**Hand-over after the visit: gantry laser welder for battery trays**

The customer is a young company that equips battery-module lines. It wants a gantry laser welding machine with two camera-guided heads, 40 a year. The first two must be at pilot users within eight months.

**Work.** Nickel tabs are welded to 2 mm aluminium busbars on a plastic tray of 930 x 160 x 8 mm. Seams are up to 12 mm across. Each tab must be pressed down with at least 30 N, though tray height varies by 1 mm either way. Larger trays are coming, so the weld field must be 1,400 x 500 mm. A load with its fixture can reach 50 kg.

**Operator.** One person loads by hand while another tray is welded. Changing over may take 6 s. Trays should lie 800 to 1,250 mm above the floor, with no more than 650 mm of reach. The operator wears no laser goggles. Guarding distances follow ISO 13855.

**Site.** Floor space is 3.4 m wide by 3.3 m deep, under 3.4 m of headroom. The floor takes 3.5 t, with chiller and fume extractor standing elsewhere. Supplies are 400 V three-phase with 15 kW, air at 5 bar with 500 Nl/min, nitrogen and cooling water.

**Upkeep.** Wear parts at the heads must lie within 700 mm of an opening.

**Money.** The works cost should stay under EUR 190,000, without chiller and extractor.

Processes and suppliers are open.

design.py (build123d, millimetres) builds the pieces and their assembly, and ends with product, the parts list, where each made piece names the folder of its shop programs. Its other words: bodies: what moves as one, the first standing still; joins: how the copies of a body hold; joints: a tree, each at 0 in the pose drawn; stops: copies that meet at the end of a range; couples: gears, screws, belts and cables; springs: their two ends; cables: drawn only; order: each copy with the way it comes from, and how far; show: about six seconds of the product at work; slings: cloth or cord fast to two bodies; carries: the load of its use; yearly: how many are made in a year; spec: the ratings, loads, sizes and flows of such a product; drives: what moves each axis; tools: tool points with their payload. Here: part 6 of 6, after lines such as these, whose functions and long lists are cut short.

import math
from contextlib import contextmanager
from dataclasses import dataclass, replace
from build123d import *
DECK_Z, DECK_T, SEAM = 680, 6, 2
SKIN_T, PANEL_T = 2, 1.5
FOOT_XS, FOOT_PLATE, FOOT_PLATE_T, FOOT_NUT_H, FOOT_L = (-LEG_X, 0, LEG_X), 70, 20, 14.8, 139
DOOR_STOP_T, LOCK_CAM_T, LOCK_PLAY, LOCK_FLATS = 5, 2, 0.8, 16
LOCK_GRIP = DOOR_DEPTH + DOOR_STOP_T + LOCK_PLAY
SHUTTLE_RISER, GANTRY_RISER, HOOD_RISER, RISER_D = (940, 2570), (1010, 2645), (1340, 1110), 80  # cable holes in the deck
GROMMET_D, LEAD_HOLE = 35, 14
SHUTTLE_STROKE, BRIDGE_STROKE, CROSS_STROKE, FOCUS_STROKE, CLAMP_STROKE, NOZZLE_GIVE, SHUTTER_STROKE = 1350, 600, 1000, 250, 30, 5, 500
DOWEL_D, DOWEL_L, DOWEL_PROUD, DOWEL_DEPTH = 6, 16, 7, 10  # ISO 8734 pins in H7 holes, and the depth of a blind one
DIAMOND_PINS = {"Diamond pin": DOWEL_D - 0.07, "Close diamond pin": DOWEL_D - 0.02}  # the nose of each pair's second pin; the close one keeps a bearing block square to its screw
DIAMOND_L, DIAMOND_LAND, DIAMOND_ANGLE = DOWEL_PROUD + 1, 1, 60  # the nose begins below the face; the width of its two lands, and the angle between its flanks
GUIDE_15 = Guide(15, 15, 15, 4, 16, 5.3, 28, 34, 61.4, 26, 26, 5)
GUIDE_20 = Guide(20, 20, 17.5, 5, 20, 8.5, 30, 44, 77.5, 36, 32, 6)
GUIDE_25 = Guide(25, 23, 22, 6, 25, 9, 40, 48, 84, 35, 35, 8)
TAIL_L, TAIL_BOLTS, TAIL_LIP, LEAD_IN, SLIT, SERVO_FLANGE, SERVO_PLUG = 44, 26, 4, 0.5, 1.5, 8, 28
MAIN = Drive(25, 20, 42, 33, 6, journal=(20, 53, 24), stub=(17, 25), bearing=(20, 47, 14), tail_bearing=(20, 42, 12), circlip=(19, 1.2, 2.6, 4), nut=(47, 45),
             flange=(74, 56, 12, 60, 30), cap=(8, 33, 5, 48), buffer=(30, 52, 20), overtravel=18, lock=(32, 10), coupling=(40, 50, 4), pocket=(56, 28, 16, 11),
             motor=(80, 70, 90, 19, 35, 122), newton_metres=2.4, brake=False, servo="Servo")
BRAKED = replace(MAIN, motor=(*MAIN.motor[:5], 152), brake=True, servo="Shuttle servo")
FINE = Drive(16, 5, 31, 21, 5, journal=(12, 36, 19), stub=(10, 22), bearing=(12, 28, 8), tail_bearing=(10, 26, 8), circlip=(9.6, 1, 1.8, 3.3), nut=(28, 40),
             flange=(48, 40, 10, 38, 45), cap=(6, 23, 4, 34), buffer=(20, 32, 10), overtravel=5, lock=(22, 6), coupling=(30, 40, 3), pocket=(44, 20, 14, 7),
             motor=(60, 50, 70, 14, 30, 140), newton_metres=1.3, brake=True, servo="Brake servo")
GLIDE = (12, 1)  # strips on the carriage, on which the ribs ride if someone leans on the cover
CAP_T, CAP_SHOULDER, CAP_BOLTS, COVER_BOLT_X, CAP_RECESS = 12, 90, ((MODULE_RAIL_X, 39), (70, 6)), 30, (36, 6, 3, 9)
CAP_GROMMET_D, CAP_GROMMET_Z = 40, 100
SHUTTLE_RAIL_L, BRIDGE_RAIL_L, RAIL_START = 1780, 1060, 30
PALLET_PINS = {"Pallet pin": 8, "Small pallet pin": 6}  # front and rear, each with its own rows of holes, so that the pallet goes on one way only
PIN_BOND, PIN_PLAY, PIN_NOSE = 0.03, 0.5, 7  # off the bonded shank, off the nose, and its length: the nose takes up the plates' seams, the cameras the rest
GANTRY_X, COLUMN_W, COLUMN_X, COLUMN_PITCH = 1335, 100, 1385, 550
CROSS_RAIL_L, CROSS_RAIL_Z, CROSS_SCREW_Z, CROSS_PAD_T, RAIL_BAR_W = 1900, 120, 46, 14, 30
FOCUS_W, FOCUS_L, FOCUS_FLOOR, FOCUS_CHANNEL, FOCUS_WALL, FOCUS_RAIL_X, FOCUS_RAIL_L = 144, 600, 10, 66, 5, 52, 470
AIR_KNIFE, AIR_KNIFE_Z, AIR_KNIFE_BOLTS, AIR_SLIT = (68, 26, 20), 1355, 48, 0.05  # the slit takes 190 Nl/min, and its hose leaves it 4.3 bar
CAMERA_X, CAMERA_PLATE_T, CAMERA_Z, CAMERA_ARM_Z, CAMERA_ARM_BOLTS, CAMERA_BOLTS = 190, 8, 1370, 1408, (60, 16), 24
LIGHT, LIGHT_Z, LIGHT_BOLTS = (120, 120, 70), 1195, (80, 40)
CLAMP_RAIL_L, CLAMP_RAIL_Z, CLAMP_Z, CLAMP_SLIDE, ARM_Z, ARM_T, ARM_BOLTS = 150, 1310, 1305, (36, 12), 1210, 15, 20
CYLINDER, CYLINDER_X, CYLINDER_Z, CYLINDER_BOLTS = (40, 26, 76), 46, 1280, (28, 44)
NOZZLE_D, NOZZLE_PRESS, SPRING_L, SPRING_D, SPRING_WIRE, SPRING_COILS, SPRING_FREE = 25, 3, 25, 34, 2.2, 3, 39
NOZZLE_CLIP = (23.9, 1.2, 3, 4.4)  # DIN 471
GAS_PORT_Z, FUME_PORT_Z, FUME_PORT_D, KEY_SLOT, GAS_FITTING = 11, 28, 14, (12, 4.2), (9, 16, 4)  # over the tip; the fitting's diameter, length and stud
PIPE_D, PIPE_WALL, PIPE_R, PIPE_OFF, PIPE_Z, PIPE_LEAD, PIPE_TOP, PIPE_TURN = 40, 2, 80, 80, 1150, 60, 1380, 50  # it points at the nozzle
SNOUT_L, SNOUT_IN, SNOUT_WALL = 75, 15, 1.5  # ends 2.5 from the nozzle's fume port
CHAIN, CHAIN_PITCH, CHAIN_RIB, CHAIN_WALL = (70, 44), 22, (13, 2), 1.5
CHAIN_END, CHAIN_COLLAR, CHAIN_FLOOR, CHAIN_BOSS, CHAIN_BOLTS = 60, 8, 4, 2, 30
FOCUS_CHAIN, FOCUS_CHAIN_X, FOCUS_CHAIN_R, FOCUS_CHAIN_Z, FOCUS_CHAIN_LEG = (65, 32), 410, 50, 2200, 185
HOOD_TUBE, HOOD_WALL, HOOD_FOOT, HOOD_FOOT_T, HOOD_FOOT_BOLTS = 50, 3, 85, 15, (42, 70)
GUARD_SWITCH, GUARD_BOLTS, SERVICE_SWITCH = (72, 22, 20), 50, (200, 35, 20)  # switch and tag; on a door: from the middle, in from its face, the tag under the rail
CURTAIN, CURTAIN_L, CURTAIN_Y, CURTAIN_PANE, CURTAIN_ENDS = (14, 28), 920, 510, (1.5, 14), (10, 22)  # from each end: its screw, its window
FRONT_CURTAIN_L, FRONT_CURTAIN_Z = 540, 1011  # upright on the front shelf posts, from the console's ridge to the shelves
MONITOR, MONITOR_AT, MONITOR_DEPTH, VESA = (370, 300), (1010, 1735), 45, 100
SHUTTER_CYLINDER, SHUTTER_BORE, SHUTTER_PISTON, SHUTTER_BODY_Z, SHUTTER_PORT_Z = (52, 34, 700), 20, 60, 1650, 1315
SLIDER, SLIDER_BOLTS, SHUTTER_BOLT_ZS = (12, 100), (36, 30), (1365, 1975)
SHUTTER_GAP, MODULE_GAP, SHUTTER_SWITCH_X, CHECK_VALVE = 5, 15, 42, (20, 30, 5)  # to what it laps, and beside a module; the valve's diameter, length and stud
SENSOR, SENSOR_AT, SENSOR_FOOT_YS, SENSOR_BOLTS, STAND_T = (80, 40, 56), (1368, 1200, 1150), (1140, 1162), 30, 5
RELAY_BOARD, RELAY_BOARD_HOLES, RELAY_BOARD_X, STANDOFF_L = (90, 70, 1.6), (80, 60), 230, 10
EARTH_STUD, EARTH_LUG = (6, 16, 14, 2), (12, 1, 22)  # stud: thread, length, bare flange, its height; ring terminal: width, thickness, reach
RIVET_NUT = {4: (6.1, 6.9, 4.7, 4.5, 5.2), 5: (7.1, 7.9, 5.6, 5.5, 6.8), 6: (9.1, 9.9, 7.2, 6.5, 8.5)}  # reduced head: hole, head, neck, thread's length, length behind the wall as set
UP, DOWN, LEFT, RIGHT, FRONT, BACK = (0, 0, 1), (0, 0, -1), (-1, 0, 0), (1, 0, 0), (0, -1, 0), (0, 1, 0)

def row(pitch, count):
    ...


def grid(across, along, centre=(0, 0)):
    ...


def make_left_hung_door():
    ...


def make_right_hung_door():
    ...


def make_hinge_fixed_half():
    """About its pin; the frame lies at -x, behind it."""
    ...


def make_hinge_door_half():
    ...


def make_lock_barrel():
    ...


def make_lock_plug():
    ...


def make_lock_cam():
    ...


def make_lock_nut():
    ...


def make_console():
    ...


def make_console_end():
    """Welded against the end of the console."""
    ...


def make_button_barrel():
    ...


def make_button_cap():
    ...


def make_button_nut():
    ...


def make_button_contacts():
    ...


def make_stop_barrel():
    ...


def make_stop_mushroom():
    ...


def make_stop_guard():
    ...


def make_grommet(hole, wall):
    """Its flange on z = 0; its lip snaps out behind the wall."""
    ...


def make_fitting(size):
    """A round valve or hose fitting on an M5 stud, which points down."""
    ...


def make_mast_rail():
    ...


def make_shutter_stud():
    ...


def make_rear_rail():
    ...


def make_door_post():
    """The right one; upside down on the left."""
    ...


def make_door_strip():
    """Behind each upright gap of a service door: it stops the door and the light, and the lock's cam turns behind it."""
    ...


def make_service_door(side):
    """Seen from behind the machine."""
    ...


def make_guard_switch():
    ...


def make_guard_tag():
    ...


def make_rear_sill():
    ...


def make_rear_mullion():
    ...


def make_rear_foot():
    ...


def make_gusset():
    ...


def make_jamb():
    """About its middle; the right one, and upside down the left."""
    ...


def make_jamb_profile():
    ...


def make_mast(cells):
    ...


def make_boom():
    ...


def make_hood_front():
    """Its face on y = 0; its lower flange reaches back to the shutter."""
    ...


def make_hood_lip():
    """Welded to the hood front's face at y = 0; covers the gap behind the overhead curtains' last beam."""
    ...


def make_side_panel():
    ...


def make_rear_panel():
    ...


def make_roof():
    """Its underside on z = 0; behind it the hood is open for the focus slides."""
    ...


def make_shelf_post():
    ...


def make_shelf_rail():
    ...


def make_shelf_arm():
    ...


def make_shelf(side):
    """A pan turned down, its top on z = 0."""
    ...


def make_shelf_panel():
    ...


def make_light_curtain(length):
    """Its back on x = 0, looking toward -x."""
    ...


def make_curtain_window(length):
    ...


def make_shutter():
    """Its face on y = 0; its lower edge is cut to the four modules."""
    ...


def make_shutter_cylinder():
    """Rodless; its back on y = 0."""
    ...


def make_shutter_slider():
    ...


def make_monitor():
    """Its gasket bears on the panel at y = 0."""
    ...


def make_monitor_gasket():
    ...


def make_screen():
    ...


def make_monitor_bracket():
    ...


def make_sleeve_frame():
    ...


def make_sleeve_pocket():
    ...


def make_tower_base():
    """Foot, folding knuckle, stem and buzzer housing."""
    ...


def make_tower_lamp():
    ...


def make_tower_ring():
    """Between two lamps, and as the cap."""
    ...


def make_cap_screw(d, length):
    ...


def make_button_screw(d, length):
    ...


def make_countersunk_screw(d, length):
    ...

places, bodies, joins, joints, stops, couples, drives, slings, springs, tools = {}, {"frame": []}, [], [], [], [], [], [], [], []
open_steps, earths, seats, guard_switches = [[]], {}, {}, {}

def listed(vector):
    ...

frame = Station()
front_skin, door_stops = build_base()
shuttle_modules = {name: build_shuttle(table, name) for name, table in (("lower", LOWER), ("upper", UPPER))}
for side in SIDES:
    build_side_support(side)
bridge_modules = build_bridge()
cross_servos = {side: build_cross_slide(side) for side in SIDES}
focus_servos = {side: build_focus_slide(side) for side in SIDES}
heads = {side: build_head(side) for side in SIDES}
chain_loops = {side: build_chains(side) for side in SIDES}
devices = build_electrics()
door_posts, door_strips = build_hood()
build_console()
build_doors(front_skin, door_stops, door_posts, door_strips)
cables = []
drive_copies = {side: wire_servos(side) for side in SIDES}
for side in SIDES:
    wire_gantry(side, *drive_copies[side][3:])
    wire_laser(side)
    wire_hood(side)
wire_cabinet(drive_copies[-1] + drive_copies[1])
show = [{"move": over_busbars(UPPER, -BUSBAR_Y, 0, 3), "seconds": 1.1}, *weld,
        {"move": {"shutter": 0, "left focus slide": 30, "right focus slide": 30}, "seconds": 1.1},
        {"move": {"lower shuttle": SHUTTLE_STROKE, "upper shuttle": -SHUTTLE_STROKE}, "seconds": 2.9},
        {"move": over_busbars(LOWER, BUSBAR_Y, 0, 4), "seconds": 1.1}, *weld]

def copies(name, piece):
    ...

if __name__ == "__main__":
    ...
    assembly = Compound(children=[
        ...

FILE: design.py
        *copies("Shutter stud", make_shutter_stud()),  # Shutter stud
        *copies("Mast rail", make_mast_rail()),  # Mast rail
        *copies("Rear sill", make_rear_sill()),  # Rear sill
        *copies("Rear foot", make_rear_foot()),  # Rear foot
        *copies("Rear mullion", make_rear_mullion()),  # Rear mullion
        *copies("Rear rail", make_rear_rail()),  # Rear rail
        *copies("Door post", make_door_post()),  # Door post
        *copies("Door strip", make_door_strip()),  # Door strip
        *copies("Gusset", make_gusset()),  # Gusset
        *copies("Jamb", make_jamb()),  # Jamb
        *copies("Jamb profile", make_jamb_profile()),  # Jamb profile
        *copies("Shutter cylinder", make_shutter_cylinder()),  # Shutter cylinder
        *copies("Shutter slider", make_shutter_slider()),  # Shutter slider
        *copies("Check valve", make_fitting(CHECK_VALVE)),  # Check valve
        *copies("Guard switch", make_guard_switch()),  # Guard switch
        *copies("Guard tag", make_guard_tag()),  # Guard tag
        *copies("Shutter", make_shutter()),  # Shutter
        *copies("Hood front", make_hood_front()),  # Hood front
        *copies("Hood lip", make_hood_lip()),  # Hood lip
        *copies("Monitor", make_monitor()),  # Monitor
        *copies("Screen", make_screen()),  # Screen
        *copies("Monitor gasket", make_monitor_gasket()),  # Monitor gasket
        *copies("Monitor bracket", make_monitor_bracket()),  # Monitor bracket
        *copies("Sleeve frame", make_sleeve_frame()),  # Sleeve frame
        *copies("Sleeve pocket", make_sleeve_pocket()),  # Sleeve pocket
        *copies("Roof", make_roof()),  # Roof
        *copies("Lead grommet", make_grommet(LEAD_HOLE, SKIN_T)),  # Lead grommet
        *copies("Slim mast", make_mast(1)),  # Slim mast
        *copies("Wide mast", make_mast(2)),  # Wide mast
        *copies("Boom", make_boom()),  # Boom
        *copies("Tower base", make_tower_base()),  # Tower base
        *copies("Green lamp", make_tower_lamp()),  # Green lamp
        *copies("Amber lamp", make_tower_lamp()),  # Amber lamp
        *copies("Red lamp", make_tower_lamp()),  # Red lamp
        *copies("Tower ring", make_tower_ring()),  # Tower ring
        *copies("Side panel", make_side_panel()),  # Side panel
        *copies("Rear panel", make_rear_panel()),  # Rear panel
        *copies("Shelf post", make_shelf_post()),  # Shelf post
        *copies("Shelf rail", make_shelf_rail()),  # Shelf rail
        *copies("Shelf arm", make_shelf_arm()),  # Shelf arm
        *copies("Left shelf", make_shelf(-1)),  # Left shelf
        *copies("Shelf panel", make_shelf_panel()),  # Shelf panel
        *copies("Light curtain", make_light_curtain(CURTAIN_L)),  # Light curtain
        *copies("Left curtain window", make_curtain_window(CURTAIN_L)),  # Left curtain window
        *copies("Right shelf", make_shelf(1)),  # Right shelf
        *copies("Right curtain window", make_curtain_window(CURTAIN_L)),  # Right curtain window
        *copies("Front curtain", make_light_curtain(FRONT_CURTAIN_L)),  # Front curtain
        *copies("Front curtain window", make_curtain_window(FRONT_CURTAIN_L)),  # Front curtain window
        *copies("Console", make_console()),  # Console
        *copies("Console end", make_console_end()),  # Console end
        *copies("Button barrel", make_button_barrel()),  # Button barrel
        *copies("Green button", make_button_cap()),  # Green button
        *copies("Button nut", make_button_nut()),  # Button nut
        *copies("Button contacts", make_button_contacts()),  # Button contacts
        *copies("Red button", make_button_cap()),  # Red button
        *copies("Stop guard", make_stop_guard()),  # Stop guard
        *copies("Stop barrel", make_stop_barrel()),  # Stop barrel
        *copies("Stop mushroom", make_stop_mushroom()),  # Stop mushroom
        *copies("Stop nut", make_button_nut()),  # Stop nut
        *copies("Stop contacts", make_button_contacts()),  # Stop contacts
        *copies("Amber button", make_button_cap()),  # Amber button
        *copies("Left hung door", make_left_hung_door()),  # Left hung door
        *copies("Lock barrel", make_lock_barrel()),  # Lock barrel
        *copies("Lock plug", make_lock_plug()),  # Lock plug
        *copies("Lock nut", make_lock_nut()),  # Lock nut
        *copies("Lock cam", make_lock_cam()),  # Lock cam
        *copies("Hinge fixed half", make_hinge_fixed_half()),  # Hinge fixed half
        *copies("Hinge door half", make_hinge_door_half()),  # Hinge door half
        *copies("Right hung door", make_right_hung_door()),  # Right hung door
        *copies("Left service door", make_service_door(-1)),  # Left service door
        *copies("Right service door", make_service_door(1)),  # Right service door
        *copies("Button screw M4x8", make_button_screw(4, 8)),  # Button screw M4x8
        *copies("Button screw M4x10", make_button_screw(4, 10)),  # Button screw M4x10
        *copies("Button screw M4x12", make_button_screw(4, 12)),  # Button screw M4x12
        *copies("Button screw M5x8", make_button_screw(5, 8)),  # Button screw M5x8
        *copies("Button screw M5x10", make_button_screw(5, 10)),  # Button screw M5x10
        *copies("Button screw M5x12", make_button_screw(5, 12)),  # Button screw M5x12
        *copies("Button screw M5x16", make_button_screw(5, 16)),  # Button screw M5x16
        *copies("Cap screw M3x6", make_cap_screw(3, 6)),  # Cap screw M3x6
        *copies("Cap screw M3x8", make_cap_screw(3, 8)),  # Cap screw M3x8
        *copies("Cap screw M3x12", make_cap_screw(3, 12)),  # Cap screw M3x12
        *copies("Cap screw M4x12", make_cap_screw(4, 12)),  # Cap screw M4x12
        *copies("Cap screw M4x16", make_cap_screw(4, 16)),  # Cap screw M4x16
        *copies("Cap screw M4x20", make_cap_screw(4, 20)),  # Cap screw M4x20
        *copies("Cap screw M4x35", make_cap_screw(4, 35)),  # Cap screw M4x35
        *copies("Cap screw M4x40", make_cap_screw(4, 40)),  # Cap screw M4x40
        *copies("Cap screw M5x12", make_cap_screw(5, 12)),  # Cap screw M5x12
        *copies("Cap screw M5x14", make_cap_screw(5, 14)),  # Cap screw M5x14
        *copies("Cap screw M5x16", make_cap_screw(5, 16)),  # Cap screw M5x16
        *copies("Cap screw M5x20", make_cap_screw(5, 20)),  # Cap screw M5x20
        *copies("Cap screw M5x25", make_cap_screw(5, 25)),  # Cap screw M5x25
        *copies("Cap screw M5x35", make_cap_screw(5, 35)),  # Cap screw M5x35
        *copies("Cap screw M5x50", make_cap_screw(5, 50)),  # Cap screw M5x50
        *copies("Cap screw M6x12", make_cap_screw(6, 12)),  # Cap screw M6x12
        *copies("Cap screw M6x16", make_cap_screw(6, 16)),  # Cap screw M6x16
        *copies("Cap screw M6x20", make_cap_screw(6, 20)),  # Cap screw M6x20
        *copies("Cap screw M6x25", make_cap_screw(6, 25)),  # Cap screw M6x25
        *copies("Cap screw M6x40", make_cap_screw(6, 40)),  # Cap screw M6x40
        *copies("Cap screw M6x70", make_cap_screw(6, 70)),  # Cap screw M6x70
        *copies("Cap screw M8x20", make_cap_screw(8, 20)),  # Cap screw M8x20
        *copies("Cap screw M8x25", make_cap_screw(8, 25)),  # Cap screw M8x25
        *copies("Cap screw M8x60", make_cap_screw(8, 60)),  # Cap screw M8x60
        *copies("Cap screw M12x30", make_cap_screw(12, 30)),  # Cap screw M12x30
        *copies("Countersunk screw M5x20", make_countersunk_screw(5, 20)),  # Countersunk screw M5x20
    ])


# ---------------------------------------------------------------- product

PAINT, DECK_PAINT, GREY, ALUMINIUM, BLACK = "#cfcdbd paint", "#9a9a92 paint", "#8f9296 anodised aluminium", "aluminium", "black plastic"


def made(material, finish, *names):
    return {name: {"folder": name.lower().replace(" ", "_"), "material": material, "finish": finish} for name in names}


def bought(what, material, finish, grams, *threads, **more):
    return {"bought": what, "material": material, "finish": finish, "grams": grams, **({"threads": list(threads)} if threads else {}), **more}


def thread(d, start, way, length, male=False, pitch=None):
    coarse = {3: 0.5, 4: 0.7, 5: 0.8, 6: 1, 16: 2}
    return {"male": male, "d": d, "pitch": pitch or coarse[d], "from": list(start), "to": listed(Vector(start) + Vector(way) * length)}


def guide_units(guide, block_grams, grams_a_metre, **rails):
    what = f"profile rail guide {guide.size}, preloaded, with wipers"
    tapped = [thread(guide.bolt, (x, y, guide.height), DOWN, guide.tapped) for x, y in grid(guide.hole_across, guide.hole_along)]
    return {f"Guide block {guide.size}": bought(what, "steel", "steel", block_grams, *tapped),
            **{f"{kind} rail": bought(what, "steel", "steel", round(grams_a_metre * length / 1000)) for kind, length in rails.items()}}


def servo_unit(drive, watts, amps, grams):
    rating = f"AC servo motor {watts} W, 230 V {amps} A, {drive.newton_metres} N m at 3000 rpm, with 23-bit absolute safety encoder" + " and 24 V spring brake" * drive.brake
    return {drive.servo: bought(rating, "aluminium", BLACK, round(0.75 * grams)), drive.servo + " rotor": bought(rating, "steel", "steel", round(0.25 * grams))}


def circlip_unit(d, circlip, grams):
    groove, clip = circlip[:2]
    return {f"Circlip {d}": bought(f"shaft circlip DIN 471 {d} x {clip:g}, groove {groove:g} x {clip + 0.1:g}", "spring steel", "blackened spring steel", grams)}


def drive_units(drive, fixed, tail, grams, **screws):
    size, (journal, journal_l, thread_l), units = f"{drive.d:g}", drive.journal, {}
    bolt, collar = drive.coupling[2], drive.lock[1]
    for kind, stroke in screws.items():
        what = f"ground ball screw {size} x {drive.lead:g}, C5, {stroke} stroke, with flanged nut"
        units[f"{kind} screw"] = bought(what, "steel", "steel", round(0.0056 * drive.d ** 2 * (drive.thread_l(stroke) + drive.stub_end)), thread(journal, (0, journal_l, 0), FRONT, thread_l, True, 1))
        units[f"{kind} screw nut"] = bought(what, "steel", "steel", grams["nut"])
    for part, share in (("inner", 0.35), ("outer", 0.65)):
        units[f"Fixed bearing {size} {part} ring"] = bought(f"angular contact bearing {fixed}, sealed, for mounting in pairs", "steel", "steel", round(share * grams["bearing"]))
        units[f"Tail bearing {size} {part} ring"] = {"bought": f"BEARING {tail}"}
    units[f"Bearing nut {size}"] = bought(f"precision lock nut M{journal} x 1", "steel", "blackened steel", grams["lock nut"], thread(journal, (0, collar, 0), BACK, journal_l - drive.bearings_l - collar - 2, pitch=1))
    units[f"Coupling {size}"] = bought(f"clamping disc coupling {drive.coupling[0]} x {drive.coupling[1]}, bores {drive.stub[0]} and {drive.motor[3]}", "aluminium", ALUMINIUM, grams["coupling"],
                                       *[thread(bolt, (x, y, -SLIT / 2), DOWN, 3 * bolt) for x, y, _ in drive.clamp_screws])
    return {**units, **circlip_unit(drive.tail_bearing[0], drive.circlip, grams["circlip"])}


def rivet_nuts():
    """In every wall that is thinner than its screw's diameter."""
    return {f"Rivet nut M{d} for {wall}": bought(f"blind rivet nut M{d}, reduced head, sheet 0.5-3, steel", "steel", "zinc steel", grams, thread(d, (0, 0, -wall - RIVET_NUT[d][4]), UP, RIVET_NUT[d][3]), set=True)
            for d, wall, grams in ((4, SKIN_T, 1.1), (4, HOOD_WALL, 1.2), (5, HOOD_WALL, 1.6), (6, HOOD_WALL, 3.3))}


def standard_screws():
    """Class 8.8; all on moving bodies go in with medium thread locker."""
    norms = {"Cap": "ISO4762", "Button": "ISO7380", "Countersunk": "ISO10642"}
    return {name: {"bought": f"{norms[name.split()[0]]} {name.split()[-1]}"} for name in places if " screw M" in name}


BUTTON, STOP = "push button 22 mm, IEC 60947-5-1, 24 V, 1 NO + 1 NC", "emergency stop button 22 mm, twist release, 24 V, 2 NC"
LOCK, HINGE = "quarter-turn cabinet lock 19 x 16 with cam and detent", "weld-on hinge 60 mm"
SCAN_HEAD = "scan head for 2 kW, 48 V 200 W, with two galvanometer motors, collimator, QBH socket and F254 field lens"
RING_LIGHT, PANEL_MONITOR, SLEEVE_A4 = "blue LED dome light 24 V 15 W", "industrial monitor 17 inch 24 V 30 W", "self-adhesive document sleeve A4"
TOWER, CURTAIN_PAIR = "three-tier LED signal tower 24 V 6 W", "safety light curtain type 4, 14 mm resolution, 24 V 5 W, sender and receiver"
CLAMP_CYLINDER, GUIDED_CYLINDER = f"compact air cylinder 20 x {CLAMP_STROKE} with reed switches", f"guided rodless air cylinder {SHUTTER_BORE} x {SHUTTER_STROKE}, cushioned, with a lock at its upper end"
CARRIER, FOCUS_CARRIER = (f"closed ribbed polyamide cable carrier {w} x {h} with end brackets" for w, h in (CHAIN, FOCUS_CHAIN))

# Weldments are stress-relieved before their pads are faced, and all cut edges are deburred; neither is listed as a step
pieces = {
    **made("mild steel S235", PAINT, "Bottom cross tube", "Top cross tube", "Tie", "Wide tie", "Side leg", "Middle leg", "Foot plate", "Door stop", "Front pan", "Middle pan", "Rear pan", "Module pad", "Sole plate",
           "Trestle front post", "Trestle post", "Trestle beam", "Trestle spacer", "Carriage foot", "Lower inner tube", "Lower outer tube", "Lower rib", "Lower edge strip",
           "Upper inner tube", "Upper outer tube", "Upper rib", "Upper edge strip", "Column foot", "Column", "Sill nose", "Sill", "Side beam", "Beam", "Beam end", "Drive pad", "Tail pad", "Rail bar",
           "Hood foot", "Front post", "Rear post", "Side rail", "Hood rail", "Shutter stud", "Mast rail", "Rear sill", "Rear foot", "Rear mullion", "Gusset", "Shelf post", "Shelf rail", "Shelf arm", "Sensor stand",
           "Column bearer", "Panel rail", "Rear rail", "Door post", "Door strip"),
    **made("mild steel S235", DECK_PAINT, "Left deck plate", "Right deck plate", "Deck strip", "Side deck plate", "Edge deck plate"),
    **made("mild steel S235", "black paint", "Fume pipe", "Pipe holder"),
    **made("steel DC01", PAINT, "Front skin", "Rear skin", "Side skin", "Rear hatch", "Left hung door", "Right hung door", "Console", "Console end", "Chain trough", "Beam tray", "Jamb",
           "Hood front", "Hood lip", "Roof", "Side panel", "Rear panel", "Left shelf", "Right shelf", "Shelf panel", "Monitor bracket", "Left service door", "Right service door"),
    **made("steel DC01", DECK_PAINT, "Middle baffle", "Side baffle", "Console guard"),
    **made("aluminium 5052-H32", PAINT, "Shutter"),
    **made("galvanised steel DX51D", "zinc steel", "Drive panel", "Control panel", "Power panel", "Limit flag"),
    **made("aluminium 6063-T6", GREY, "Shuttle body", "Bridge body", "Shuttle cover", "Bridge cover", "Carriage", "Focus body"),
    **made("aluminium 6063-T6", ALUMINIUM, "Jamb profile", "Slim mast", "Wide mast", "Boom"),
    **made("aluminium 6061-T6", GREY, "Front cap", "Motor cap"),
    **made("aluminium 6061-T6", ALUMINIUM, "Drive block 25", "Bearing cap 25", "Nut block 25", "Tail block 25", "Drive block 16", "Bearing cap 16", "Nut block 16", "Tail block 16",
           "Lower table plate", "Upper table plate", "Pallet", "Saddle", "Head plate", "Clamp slide", "Clamp arm", "Camera plate", "Chain guide", "Chain arm"),
    **made("aluminium 5052-H32", ALUMINIUM, "Chain post", "Fibre upright", "Rating plate"),
    **made("acetal (POM)", BLACK, "Fibre clamp", "Fibre cap"),
    **made("rubber NBR", "black rubber", "Buffer ring 25", "Buffer ring 16"),
    **made("copper", "copper", "Nozzle"),
    **made("stainless steel 304", "steel", "Nozzle spring", "Fume snout"),
    **made("FR4", "green plastic", "Relay board"),
    **guide_units(GUIDE_15, 180, 1450, Focus=FOCUS_RAIL_L, Clamp=CLAMP_RAIL_L),
    **guide_units(GUIDE_20, 300, 2210, Shuttle=SHUTTLE_RAIL_L, Bridge=BRIDGE_RAIL_L),
    **guide_units(GUIDE_25, 510, 3210, Cross=CROSS_RAIL_L),
    **drive_units(MAIN, 7204, 6004, {"nut": 600, "bearing": 110, "lock nut": 45, "coupling": 130, "circlip": 1.3}, Shuttle=SHUTTLE_STROKE, Bridge=BRIDGE_STROKE, Cross=CROSS_STROKE),
    **drive_units(FINE, 7001, 6000, {"nut": 200, "bearing": 22, "lock nut": 20, "coupling": 55, "circlip": 0.43}, Focus=FOCUS_STROKE),
    **servo_unit(MAIN, 750, 4.2, 2400),
    **servo_unit(BRAKED, 750, 4.2, 3100),
    **servo_unit(FINE, 400, 2.6, 1700),
    **circlip_unit(NOZZLE_D, NOZZLE_CLIP, 1.9),
    "Dowel": {"bought": f"ISO8734 {DOWEL_D}x{DOWEL_L}"},
    **{pin: bought(f"hardened diamond locating pin, shank {DOWEL_D} m6 x {DOWEL_L - DIAMOND_L}, nose {d:g} h6 x {DIAMOND_L}, lands {DIAMOND_LAND}", "steel", "steel", 2.7) for pin, d in DIAMOND_PINS.items()},
    **standard_screws(),
    "Foot nut": {"bought": "ISO4032 M16"},
    **rivet_nuts(),
    "Earth stud": bought("earthing weld stud M6 x 16 with a wide contact flange, steel, copper plated", "mild steel S235", "copper", 5.5, thread(6, (0, 0, EARTH_STUD[1]), DOWN, EARTH_STUD[1] - 2, True)),
    "Ring terminal": bought("crimp ring terminal M6 for 6 mm2, with a toothed ring", "copper", "zinc steel", 3),
    "Earth nut": {"bought": "ISO4032 M6"},
    **{pin: bought(f"hardened stepped locating pin, shank {d} e7, nose {d - PIN_PLAY}", "steel", "steel", grams) for (pin, d), grams in zip(PALLET_PINS.items(), (7, 4))},
    "Glide strip": bought(f"self-adhesive polyamide slide tape {GLIDE[0]} x {GLIDE[1]}", "PA6", "white plastic", 5),
    "Fibre bush": bought("slit rubber insert 31 x 40 for one cable of 12 and two of 8", "rubber", "black rubber", 25),
    "Levelling foot": bought("levelling foot M16 x 100, 80 across, 15 kN", "steel", "zinc steel", 620, thread(16, (0, 0, FOOT_L), DOWN, 100, True)),
    "Deck grommet": bought(f"cable grommet for a hole of {RISER_D}", "rubber", "black rubber", 8),
    **{f"{kind} grommet": bought(f"cable grommet for a hole of {d} in a wall of {wall}", "rubber", "black rubber", grams)
       for kind, d, wall, grams in (("Wall", GROMMET_D, SKIN_T, 2), ("Console", GROMMET_D, DECK_T, 3.5), ("Cap", CAP_GROMMET_D, CAP_T, 6))},
    "Lead grommet": bought(f"cable grommet for a hole of {LEAD_HOLE}", "rubber", "black rubber", 0.7),
    "Saddle buffer": bought("rubber buffer 18 x 20 with M6 stud", "rubber", "black rubber", 12, thread(6, (0, 0, 0), DOWN, 12, True)),
    "Proximity switch": bought("diffuse optical proximity switch 24 V, range 50, M6 stud", "stainless steel", "steel", 6, thread(6, (0, 0, 0), DOWN, 12, True)),
    "Limit switch": bought("slotted photo switch 24 V", "PBT", BLACK, 5),
    "Beam sensor": bought("through-beam sensor 24 V", "aluminium", "#55585c paint", 280, *[thread(4, (COLUMN_X - SENSOR_AT[0], SENSOR[1] / 2, z), FRONT, 9) for z in row(SENSOR_BOLTS, 2)]),
    "Cell tray": bought("cell-contact tray, the workpiece", "PP", BLACK, 600, prop=True),
    "Busbar": bought("cell-contact tray, the workpiece", "aluminium", ALUMINIUM, 29, prop=True),
    "Flexible circuit": bought("cell-contact tray, the workpiece", "polyimide", "#4a3320 plastic", 30, prop=True),
    "Clamp cylinder": bought(CLAMP_CYLINDER, "aluminium", ALUMINIUM, 160),
    "Clamp rod": bought(CLAMP_CYLINDER, "steel", "steel", 70, thread(6, (0, 0, ARM_Z + ARM_T - CYLINDER_Z), UP, 13)),
    "Height sensor": bought("laser displacement sensor 24 V 2 W", "aluminium", BLACK, 120),
    "Camera": bought("GigE camera 5 MP, 24 V 3 W, with 25 mm lens", "aluminium", BLACK, 220, *[thread(4, (0, 0, z), FRONT, 10) for z in row(CAMERA_BOLTS, 2)]),
    "Light": bought(RING_LIGHT, "aluminium", BLACK, 560, *[thread(4, (x, 0, z), FRONT, 10) for x, z in grid(*LIGHT_BOLTS)]),
    "Light diffuser": bought(RING_LIGHT, "acrylic", "#1a2cff plastic", 35),
    "Scanner": bought(SCAN_HEAD, "aluminium", BLACK, 6900),
    "Galvo motor": bought(SCAN_HEAD, "steel", "steel", 85),
    "Galvo mirror": bought(SCAN_HEAD, "steel", "chrome", 11),
    "Cover glass": bought(SCAN_HEAD, "glass", "clear", 21),
    "Air knife": bought(f"cross-jet air knife 60 wide, slit {AIR_SLIT}, 210 Nl/min at 5 bar", "aluminium", ALUMINIUM, 75),
    "Gas fitting": bought("all-metal hose fitting M5 for a hose of 6", "brass", "chrome", 6, thread(5, (0, 0, 0), DOWN, GAS_FITTING[2], True)),
    "Field lens": bought(SCAN_HEAD, "aluminium", BLACK, 800),
    "Bridge chain": bought(CARRIER, "PA6", BLACK, 520, flexible=True),
    "Left cross chain": bought(CARRIER, "PA6", BLACK, 590, flexible=True),
    "Right cross chain": bought(CARRIER, "PA6", BLACK, 590, flexible=True),
    "Chain bracket": bought(CARRIER, "PA6", BLACK, 40),
    "Focus chain": bought(FOCUS_CARRIER, "PA6", BLACK, 190, flexible=True),
    "Focus chain bracket": bought(FOCUS_CARRIER, "PA6", BLACK, 38, *[thread(5, (CHAIN_END / 2 + u, 0, FOCUS_CHAIN[0] / 2 + CHAIN_BOSS), DOWN, CHAIN_BOSS + CHAIN_FLOOR) for u in row(CHAIN_BOLTS, 2)]),
    "Servo drive": bought("servo drive 750 W, 230 V, 5.5 A, 17 A peak, with safe stop 1 and 2, safe torque off, braking resistor and dynamic brake", "aluminium", "#3a3d42 plastic", 1300),
    "Motion controller": bought("EtherCAT motion controller 24 V 20 W with inputs and outputs", "PC", "#3a3d42 plastic", 700),
    "Vision computer": bought("fanless computer 24 V 90 W with two scanner cards", "aluminium", "#3a3d42 paint", 3800),
    "Light controller": bought("two-channel light controller 24 V 40 W", "aluminium", "#3a3d42 paint", 700),
    "Valve island": bought("valve island, two 5/2, two 3/2 and one 5/3 valve with regulators and throttles, separate coil supply, 24 V 6 W", "aluminium", ALUMINIUM, 650),
    "Main breaker": bought("three-pole circuit breaker 400 V 32 A", "PA6", "white plastic", 380),
    "Line filter": bought("three-phase line filter 400 V 32 A", "steel", "zinc steel", 1200),
    "Contactor": bought("contactor 400 V 32 A with 24 V coil and mirror contact", "PA6", "#3a3d42 plastic", 520),
    "Power supply": bought("power supply 230 V to 24 V 20 A, with fused outputs", "aluminium", ALUMINIUM, 1000),
    "Scanner supply": bought("power supply 230 V to 48 V 10 A, short-circuit proof", "aluminium", ALUMINIUM, 1000),
    "Branch breaker": bought("three-pole circuit breaker 400 V 16 A", "PA6", "white plastic", 380),
    "Control breaker": bought("two-pole circuit breaker 230 V 10 A", "PA6", "white plastic", 250),
    "Safety controller": bought("two-channel safety controller 24 V for stop button, light curtains and guard switches, with delayed outputs of 2 A", "PA6", "yellow plastic", 550),
    "Terminal block": bought("covered terminal block 400 V 32 A with earth bar", "PA6", "grey plastic", 350),
    "Standoff": bought("hexagon standoff M3 x 10, male and female", "brass", "brass", 2, thread(3, (0, 0, 0), DOWN, 6, True), thread(3, (0, 0, STANDOFF_L), DOWN, 6)),
    "Fibre laser": bought("water-cooled fibre laser source 1.5 kW, 400 V 5 kW, with key switch and two-channel interlock", "steel", "#3a3d42 paint", 42000),
    "Isolator": bought("enclosed lockable isolator 400 V 40 A", "PC", "grey plastic", 450),
    "Air unit": bought("air service unit G1/2: lockable shut-off, filter, regulator, pressure switch and two-channel dump valve 24 V 4 W", "aluminium", "grey plastic", 1300),
    "Gas unit": bought("nitrogen regulator G1/4 with two solenoid valves and flow switches, 24 V 5 W", "aluminium", "grey plastic", 480),
    "Shutter cylinder": bought(GUIDED_CYLINDER, "aluminium", ALUMINIUM, 2400, thread(5, (-SHUTTER_CYLINDER[0] / 2, SHUTTER_CYLINDER[1] / 2, SHUTTER_PORT_Z - SHUTTER_BODY_Z), RIGHT, 8)),
    "Shutter slider": bought(GUIDED_CYLINDER, "aluminium", ALUMINIUM, 230, *[thread(6, (x, SHUTTER_CYLINDER[1] + SLIDER[0], z), FRONT, SLIDER[0] - 0.1) for x, z in grid(*SLIDER_BOLTS)]),
    "Check valve": bought("pilot-operated check valve M5 with throttle", "aluminium", ALUMINIUM, 25, thread(5, (0, 0, 0), DOWN, CHECK_VALVE[2], True)),
    "Guard switch": bought("RFID-coded safety switch 24 V 1 W, two channels, ISO 14119 type 4, range 10", "PBT", BLACK, 60),
    "Guard tag": bought("coded tag for an RFID safety switch, with two M5 inserts", "PBT", BLACK, 40, *[thread(5, (x, 0, 0), UP, 12) for x in row(GUARD_BOLTS, 2)]),
    "Monitor": bought(PANEL_MONITOR, "steel", BLACK, 3600, *[thread(4, (x, MONITOR_DEPTH, z), FRONT, 10) for x, z in grid(VESA, VESA)]),
    "Monitor gasket": bought(PANEL_MONITOR, "foam", "black rubber", 3),
    "Screen": bought(PANEL_MONITOR, "glass", "#5d6660 plastic", 350),
    "Sleeve frame": bought(SLEEVE_A4, "PVC", "#1e2660 plastic", 22),
    "Sleeve pocket": bought(SLEEVE_A4, "PVC", "#d9dadb plastic", 40),
    "Tower base": bought(TOWER, "ABS", "white plastic", 220),
    "Tower ring": bought(TOWER, "ABS", "white plastic", 8),
    **{f"{colour} lamp": bought(TOWER, "PC", finish, 60) for colour, finish in (("Green", "#18d060 plastic"), ("Amber", "#b86a14 plastic"), ("Red", "#9c1424 plastic"))},
    "Light curtain": bought(CURTAIN_PAIR, "aluminium", ALUMINIUM, 630),
    "Left curtain window": bought(CURTAIN_PAIR, "acrylic", "#1a3cd8 plastic", 21),
    "Right curtain window": bought(CURTAIN_PAIR, "acrylic", BLACK, 21),
    "Front curtain": bought(CURTAIN_PAIR + ", short", "aluminium", ALUMINIUM, 370),
    "Front curtain window": bought(CURTAIN_PAIR + ", short", "acrylic", BLACK, 12),
    **{f"{kind} barrel": bought(what, "zinc", "chrome", 30, thread(22, (0, 0, -1), DOWN, 13, True, 1.5)) for kind, what in (("Button", BUTTON), ("Stop", STOP))},
    **{f"{kind} nut": bought(what, "PA6", BLACK, 2, thread(22, (0, 0, 0), UP, 5, pitch=1.5)) for kind, what in (("Button", BUTTON), ("Stop", STOP))},
    **{f"{kind} contacts": bought(what, "PA6", BLACK, 30) for kind, what in (("Button", BUTTON), ("Stop", STOP))},
    **{f"{colour} button": bought(BUTTON, "PC", finish, 3) for colour, finish in (("Green", "#1f8a5e plastic"), ("Red", "#9c2430 plastic"), ("Amber", "#a8861c plastic"))},
    "Stop mushroom": bought(STOP, "PC", "#a01824 plastic", 14),
    "Stop guard": bought("guard collar for a 22 mm emergency stop", "PA6", "#d2ac18 plastic", 18),
    "Hinge fixed half": bought(HINGE, "steel", PAINT, 45),
    "Hinge door half": bought(HINGE, "steel", PAINT, 30),
    "Lock barrel": bought(LOCK, "zinc", "chrome", 28, thread(19, (0, 0, 0), DOWN, 20, True, 1)),
    "Lock plug": bought(LOCK, "zinc", "chrome", 25, thread(4, (0, 0, 0.2 - LOCK_GRIP - LOCK_CAM_T), UP, 9)),
    "Lock cam": bought(LOCK, "steel", "zinc steel", 11),
    "Lock nut": bought(LOCK, "steel", "zinc steel", 3, thread(19, (0, 0, 0), UP, 3, pitch=1)),
}

product = {
    "name": "Twin-shuttle gantry laser welder",
    "yearly": 40,
    "pieces": pieces,
    "bodies": bodies,
    # The bearings' inner rings are drawn at their nominal bore; the journals are ground to k5
    "joins": joins,
    "joints": joints,
    "stops": stops,
    "couples": couples,
    "drives": drives,
    "tools": tools,
    "carries": [{"on": [tool["on"]], "newtons": 10 * tool["payload_kg"]} for tool in tools[:2]],
    "slings": slings,  # the six cable chains
    "springs": springs,

    # 400 V three-phase, 32 A in 4 mm2, from the isolator through breaker and filter; two contactors in series feed the terminal block, and that four breakers of 16 A.
    #   Two of them give 400 V 8 A to the fibre lasers. Two give 230 V, spread over the phases, to five servo drives each (5.5 A, 17 A peak), 1.5 mm2 to each motor:
    #   drives 1 to 5 work the left lower shuttle, upper shuttle, bridge, cross slide and focus slide, 6 to 10 the right ones; each reads its motor's encoder.
    #   Each lead has its earth core; base, hood, beam and the six doors have earth wires on studs of their own.
    # A breaker of 10 A ahead of the contactors feeds both supplies. 24 V 20 A: controllers 1.5 A, computer 4 A, monitor 1.3 A, lights 1.7 A, brakes 2.4 A, valves and sensors 3 A.
    #   48 V 10 A: 4.2 A to each scan head, by a lead of its own. The computer runs both cameras and both lasers, and sends the mirrors' signals;
    #   its scanner cards shut the beam off beyond the nozzle's mouth.
    #   The motion controller reads the red stop button and the green start buttons, one for each table, six limit switches, the switch between the saddles, the clamps' reed switches,
    #   two height sensors, the beam sensor, air pressure and gas flow, and works tower and valves. Cross and focus slides keep to their strokes by their absolute encoders.
    #   Three relay boards give 24 V to the four shuttle brakes (0.42 A) and the two focus brakes (0.35 A) while their drives ask for it and the safety controller allows it.
    # The safety controller reads the emergency stop, the amber reset button, both light curtains and four coded switches: shutter up, shutter down and the service doors.
    #   The emergency stop or an open door opens both laser interlocks, cuts the valves' coils, dumps the air, and has all drives brake at peak torque (safe stop 1):
    #   a loaded table stands after 10 mm and 0.04 s. After 0.2 s the brakes close, torque goes off and both contactors drop. If the mains fails, the brakes stop a table within 50 mm.
    #   A broken curtain halts the shutter and brakes both shuttles as hard (safe stop 2). With 0.03 s to respond, ISO 13855 asks for 140 mm; the nearest shear gap is 310 behind the front curtain, and a table coming out ends 158 behind it.
    #   At their stations both tables stay under position control, watched for standstill; so one is loaded while the other is welded. Without torque their brakes hold 1,500 N.
    #   The shuttles run only while the shutter is up, and it comes down only while both stand at a station. The lasers fire only while it is down and the doors are shut.
    #   The roof is open over the heads, so scattered light leaves upward, above 2,060: no walkway may overlook the machine.
    # Air at 5 bar, 450 Nl/min, from the air unit to the valve island, and from there to the air knives, the clamps and the shutter. The shutter's closing side has 1 bar, which only
    #   makes up for the seals' drag: it closes with its own 70 N. Without air the check valves hold it where it is, and the cylinders' locks at the top.
    # Nitrogen, 15 l/min to each nozzle, from the gas unit.
    # Chiller and fume extractor stand apart.
    "cables": cables,
    "order": open_steps[0],
    "show": show,
    "spec": {"grams": 2_800_000, "volts": 400, "watts": 15000,
             "flows": [{"of": "air", "bar": 0.1, "in": listed((pipe * Pos(SNOUT_IN - SNOUT_L + 5, 0, 0)).position), "out": listed((pipe * Pos(PIPE_LEAD + PIPE_R, 0, PIPE_TOP - PIPE_Z - 5)).position), "bore": 30}
                       for pipe in places["Fume pipe"]]},
}
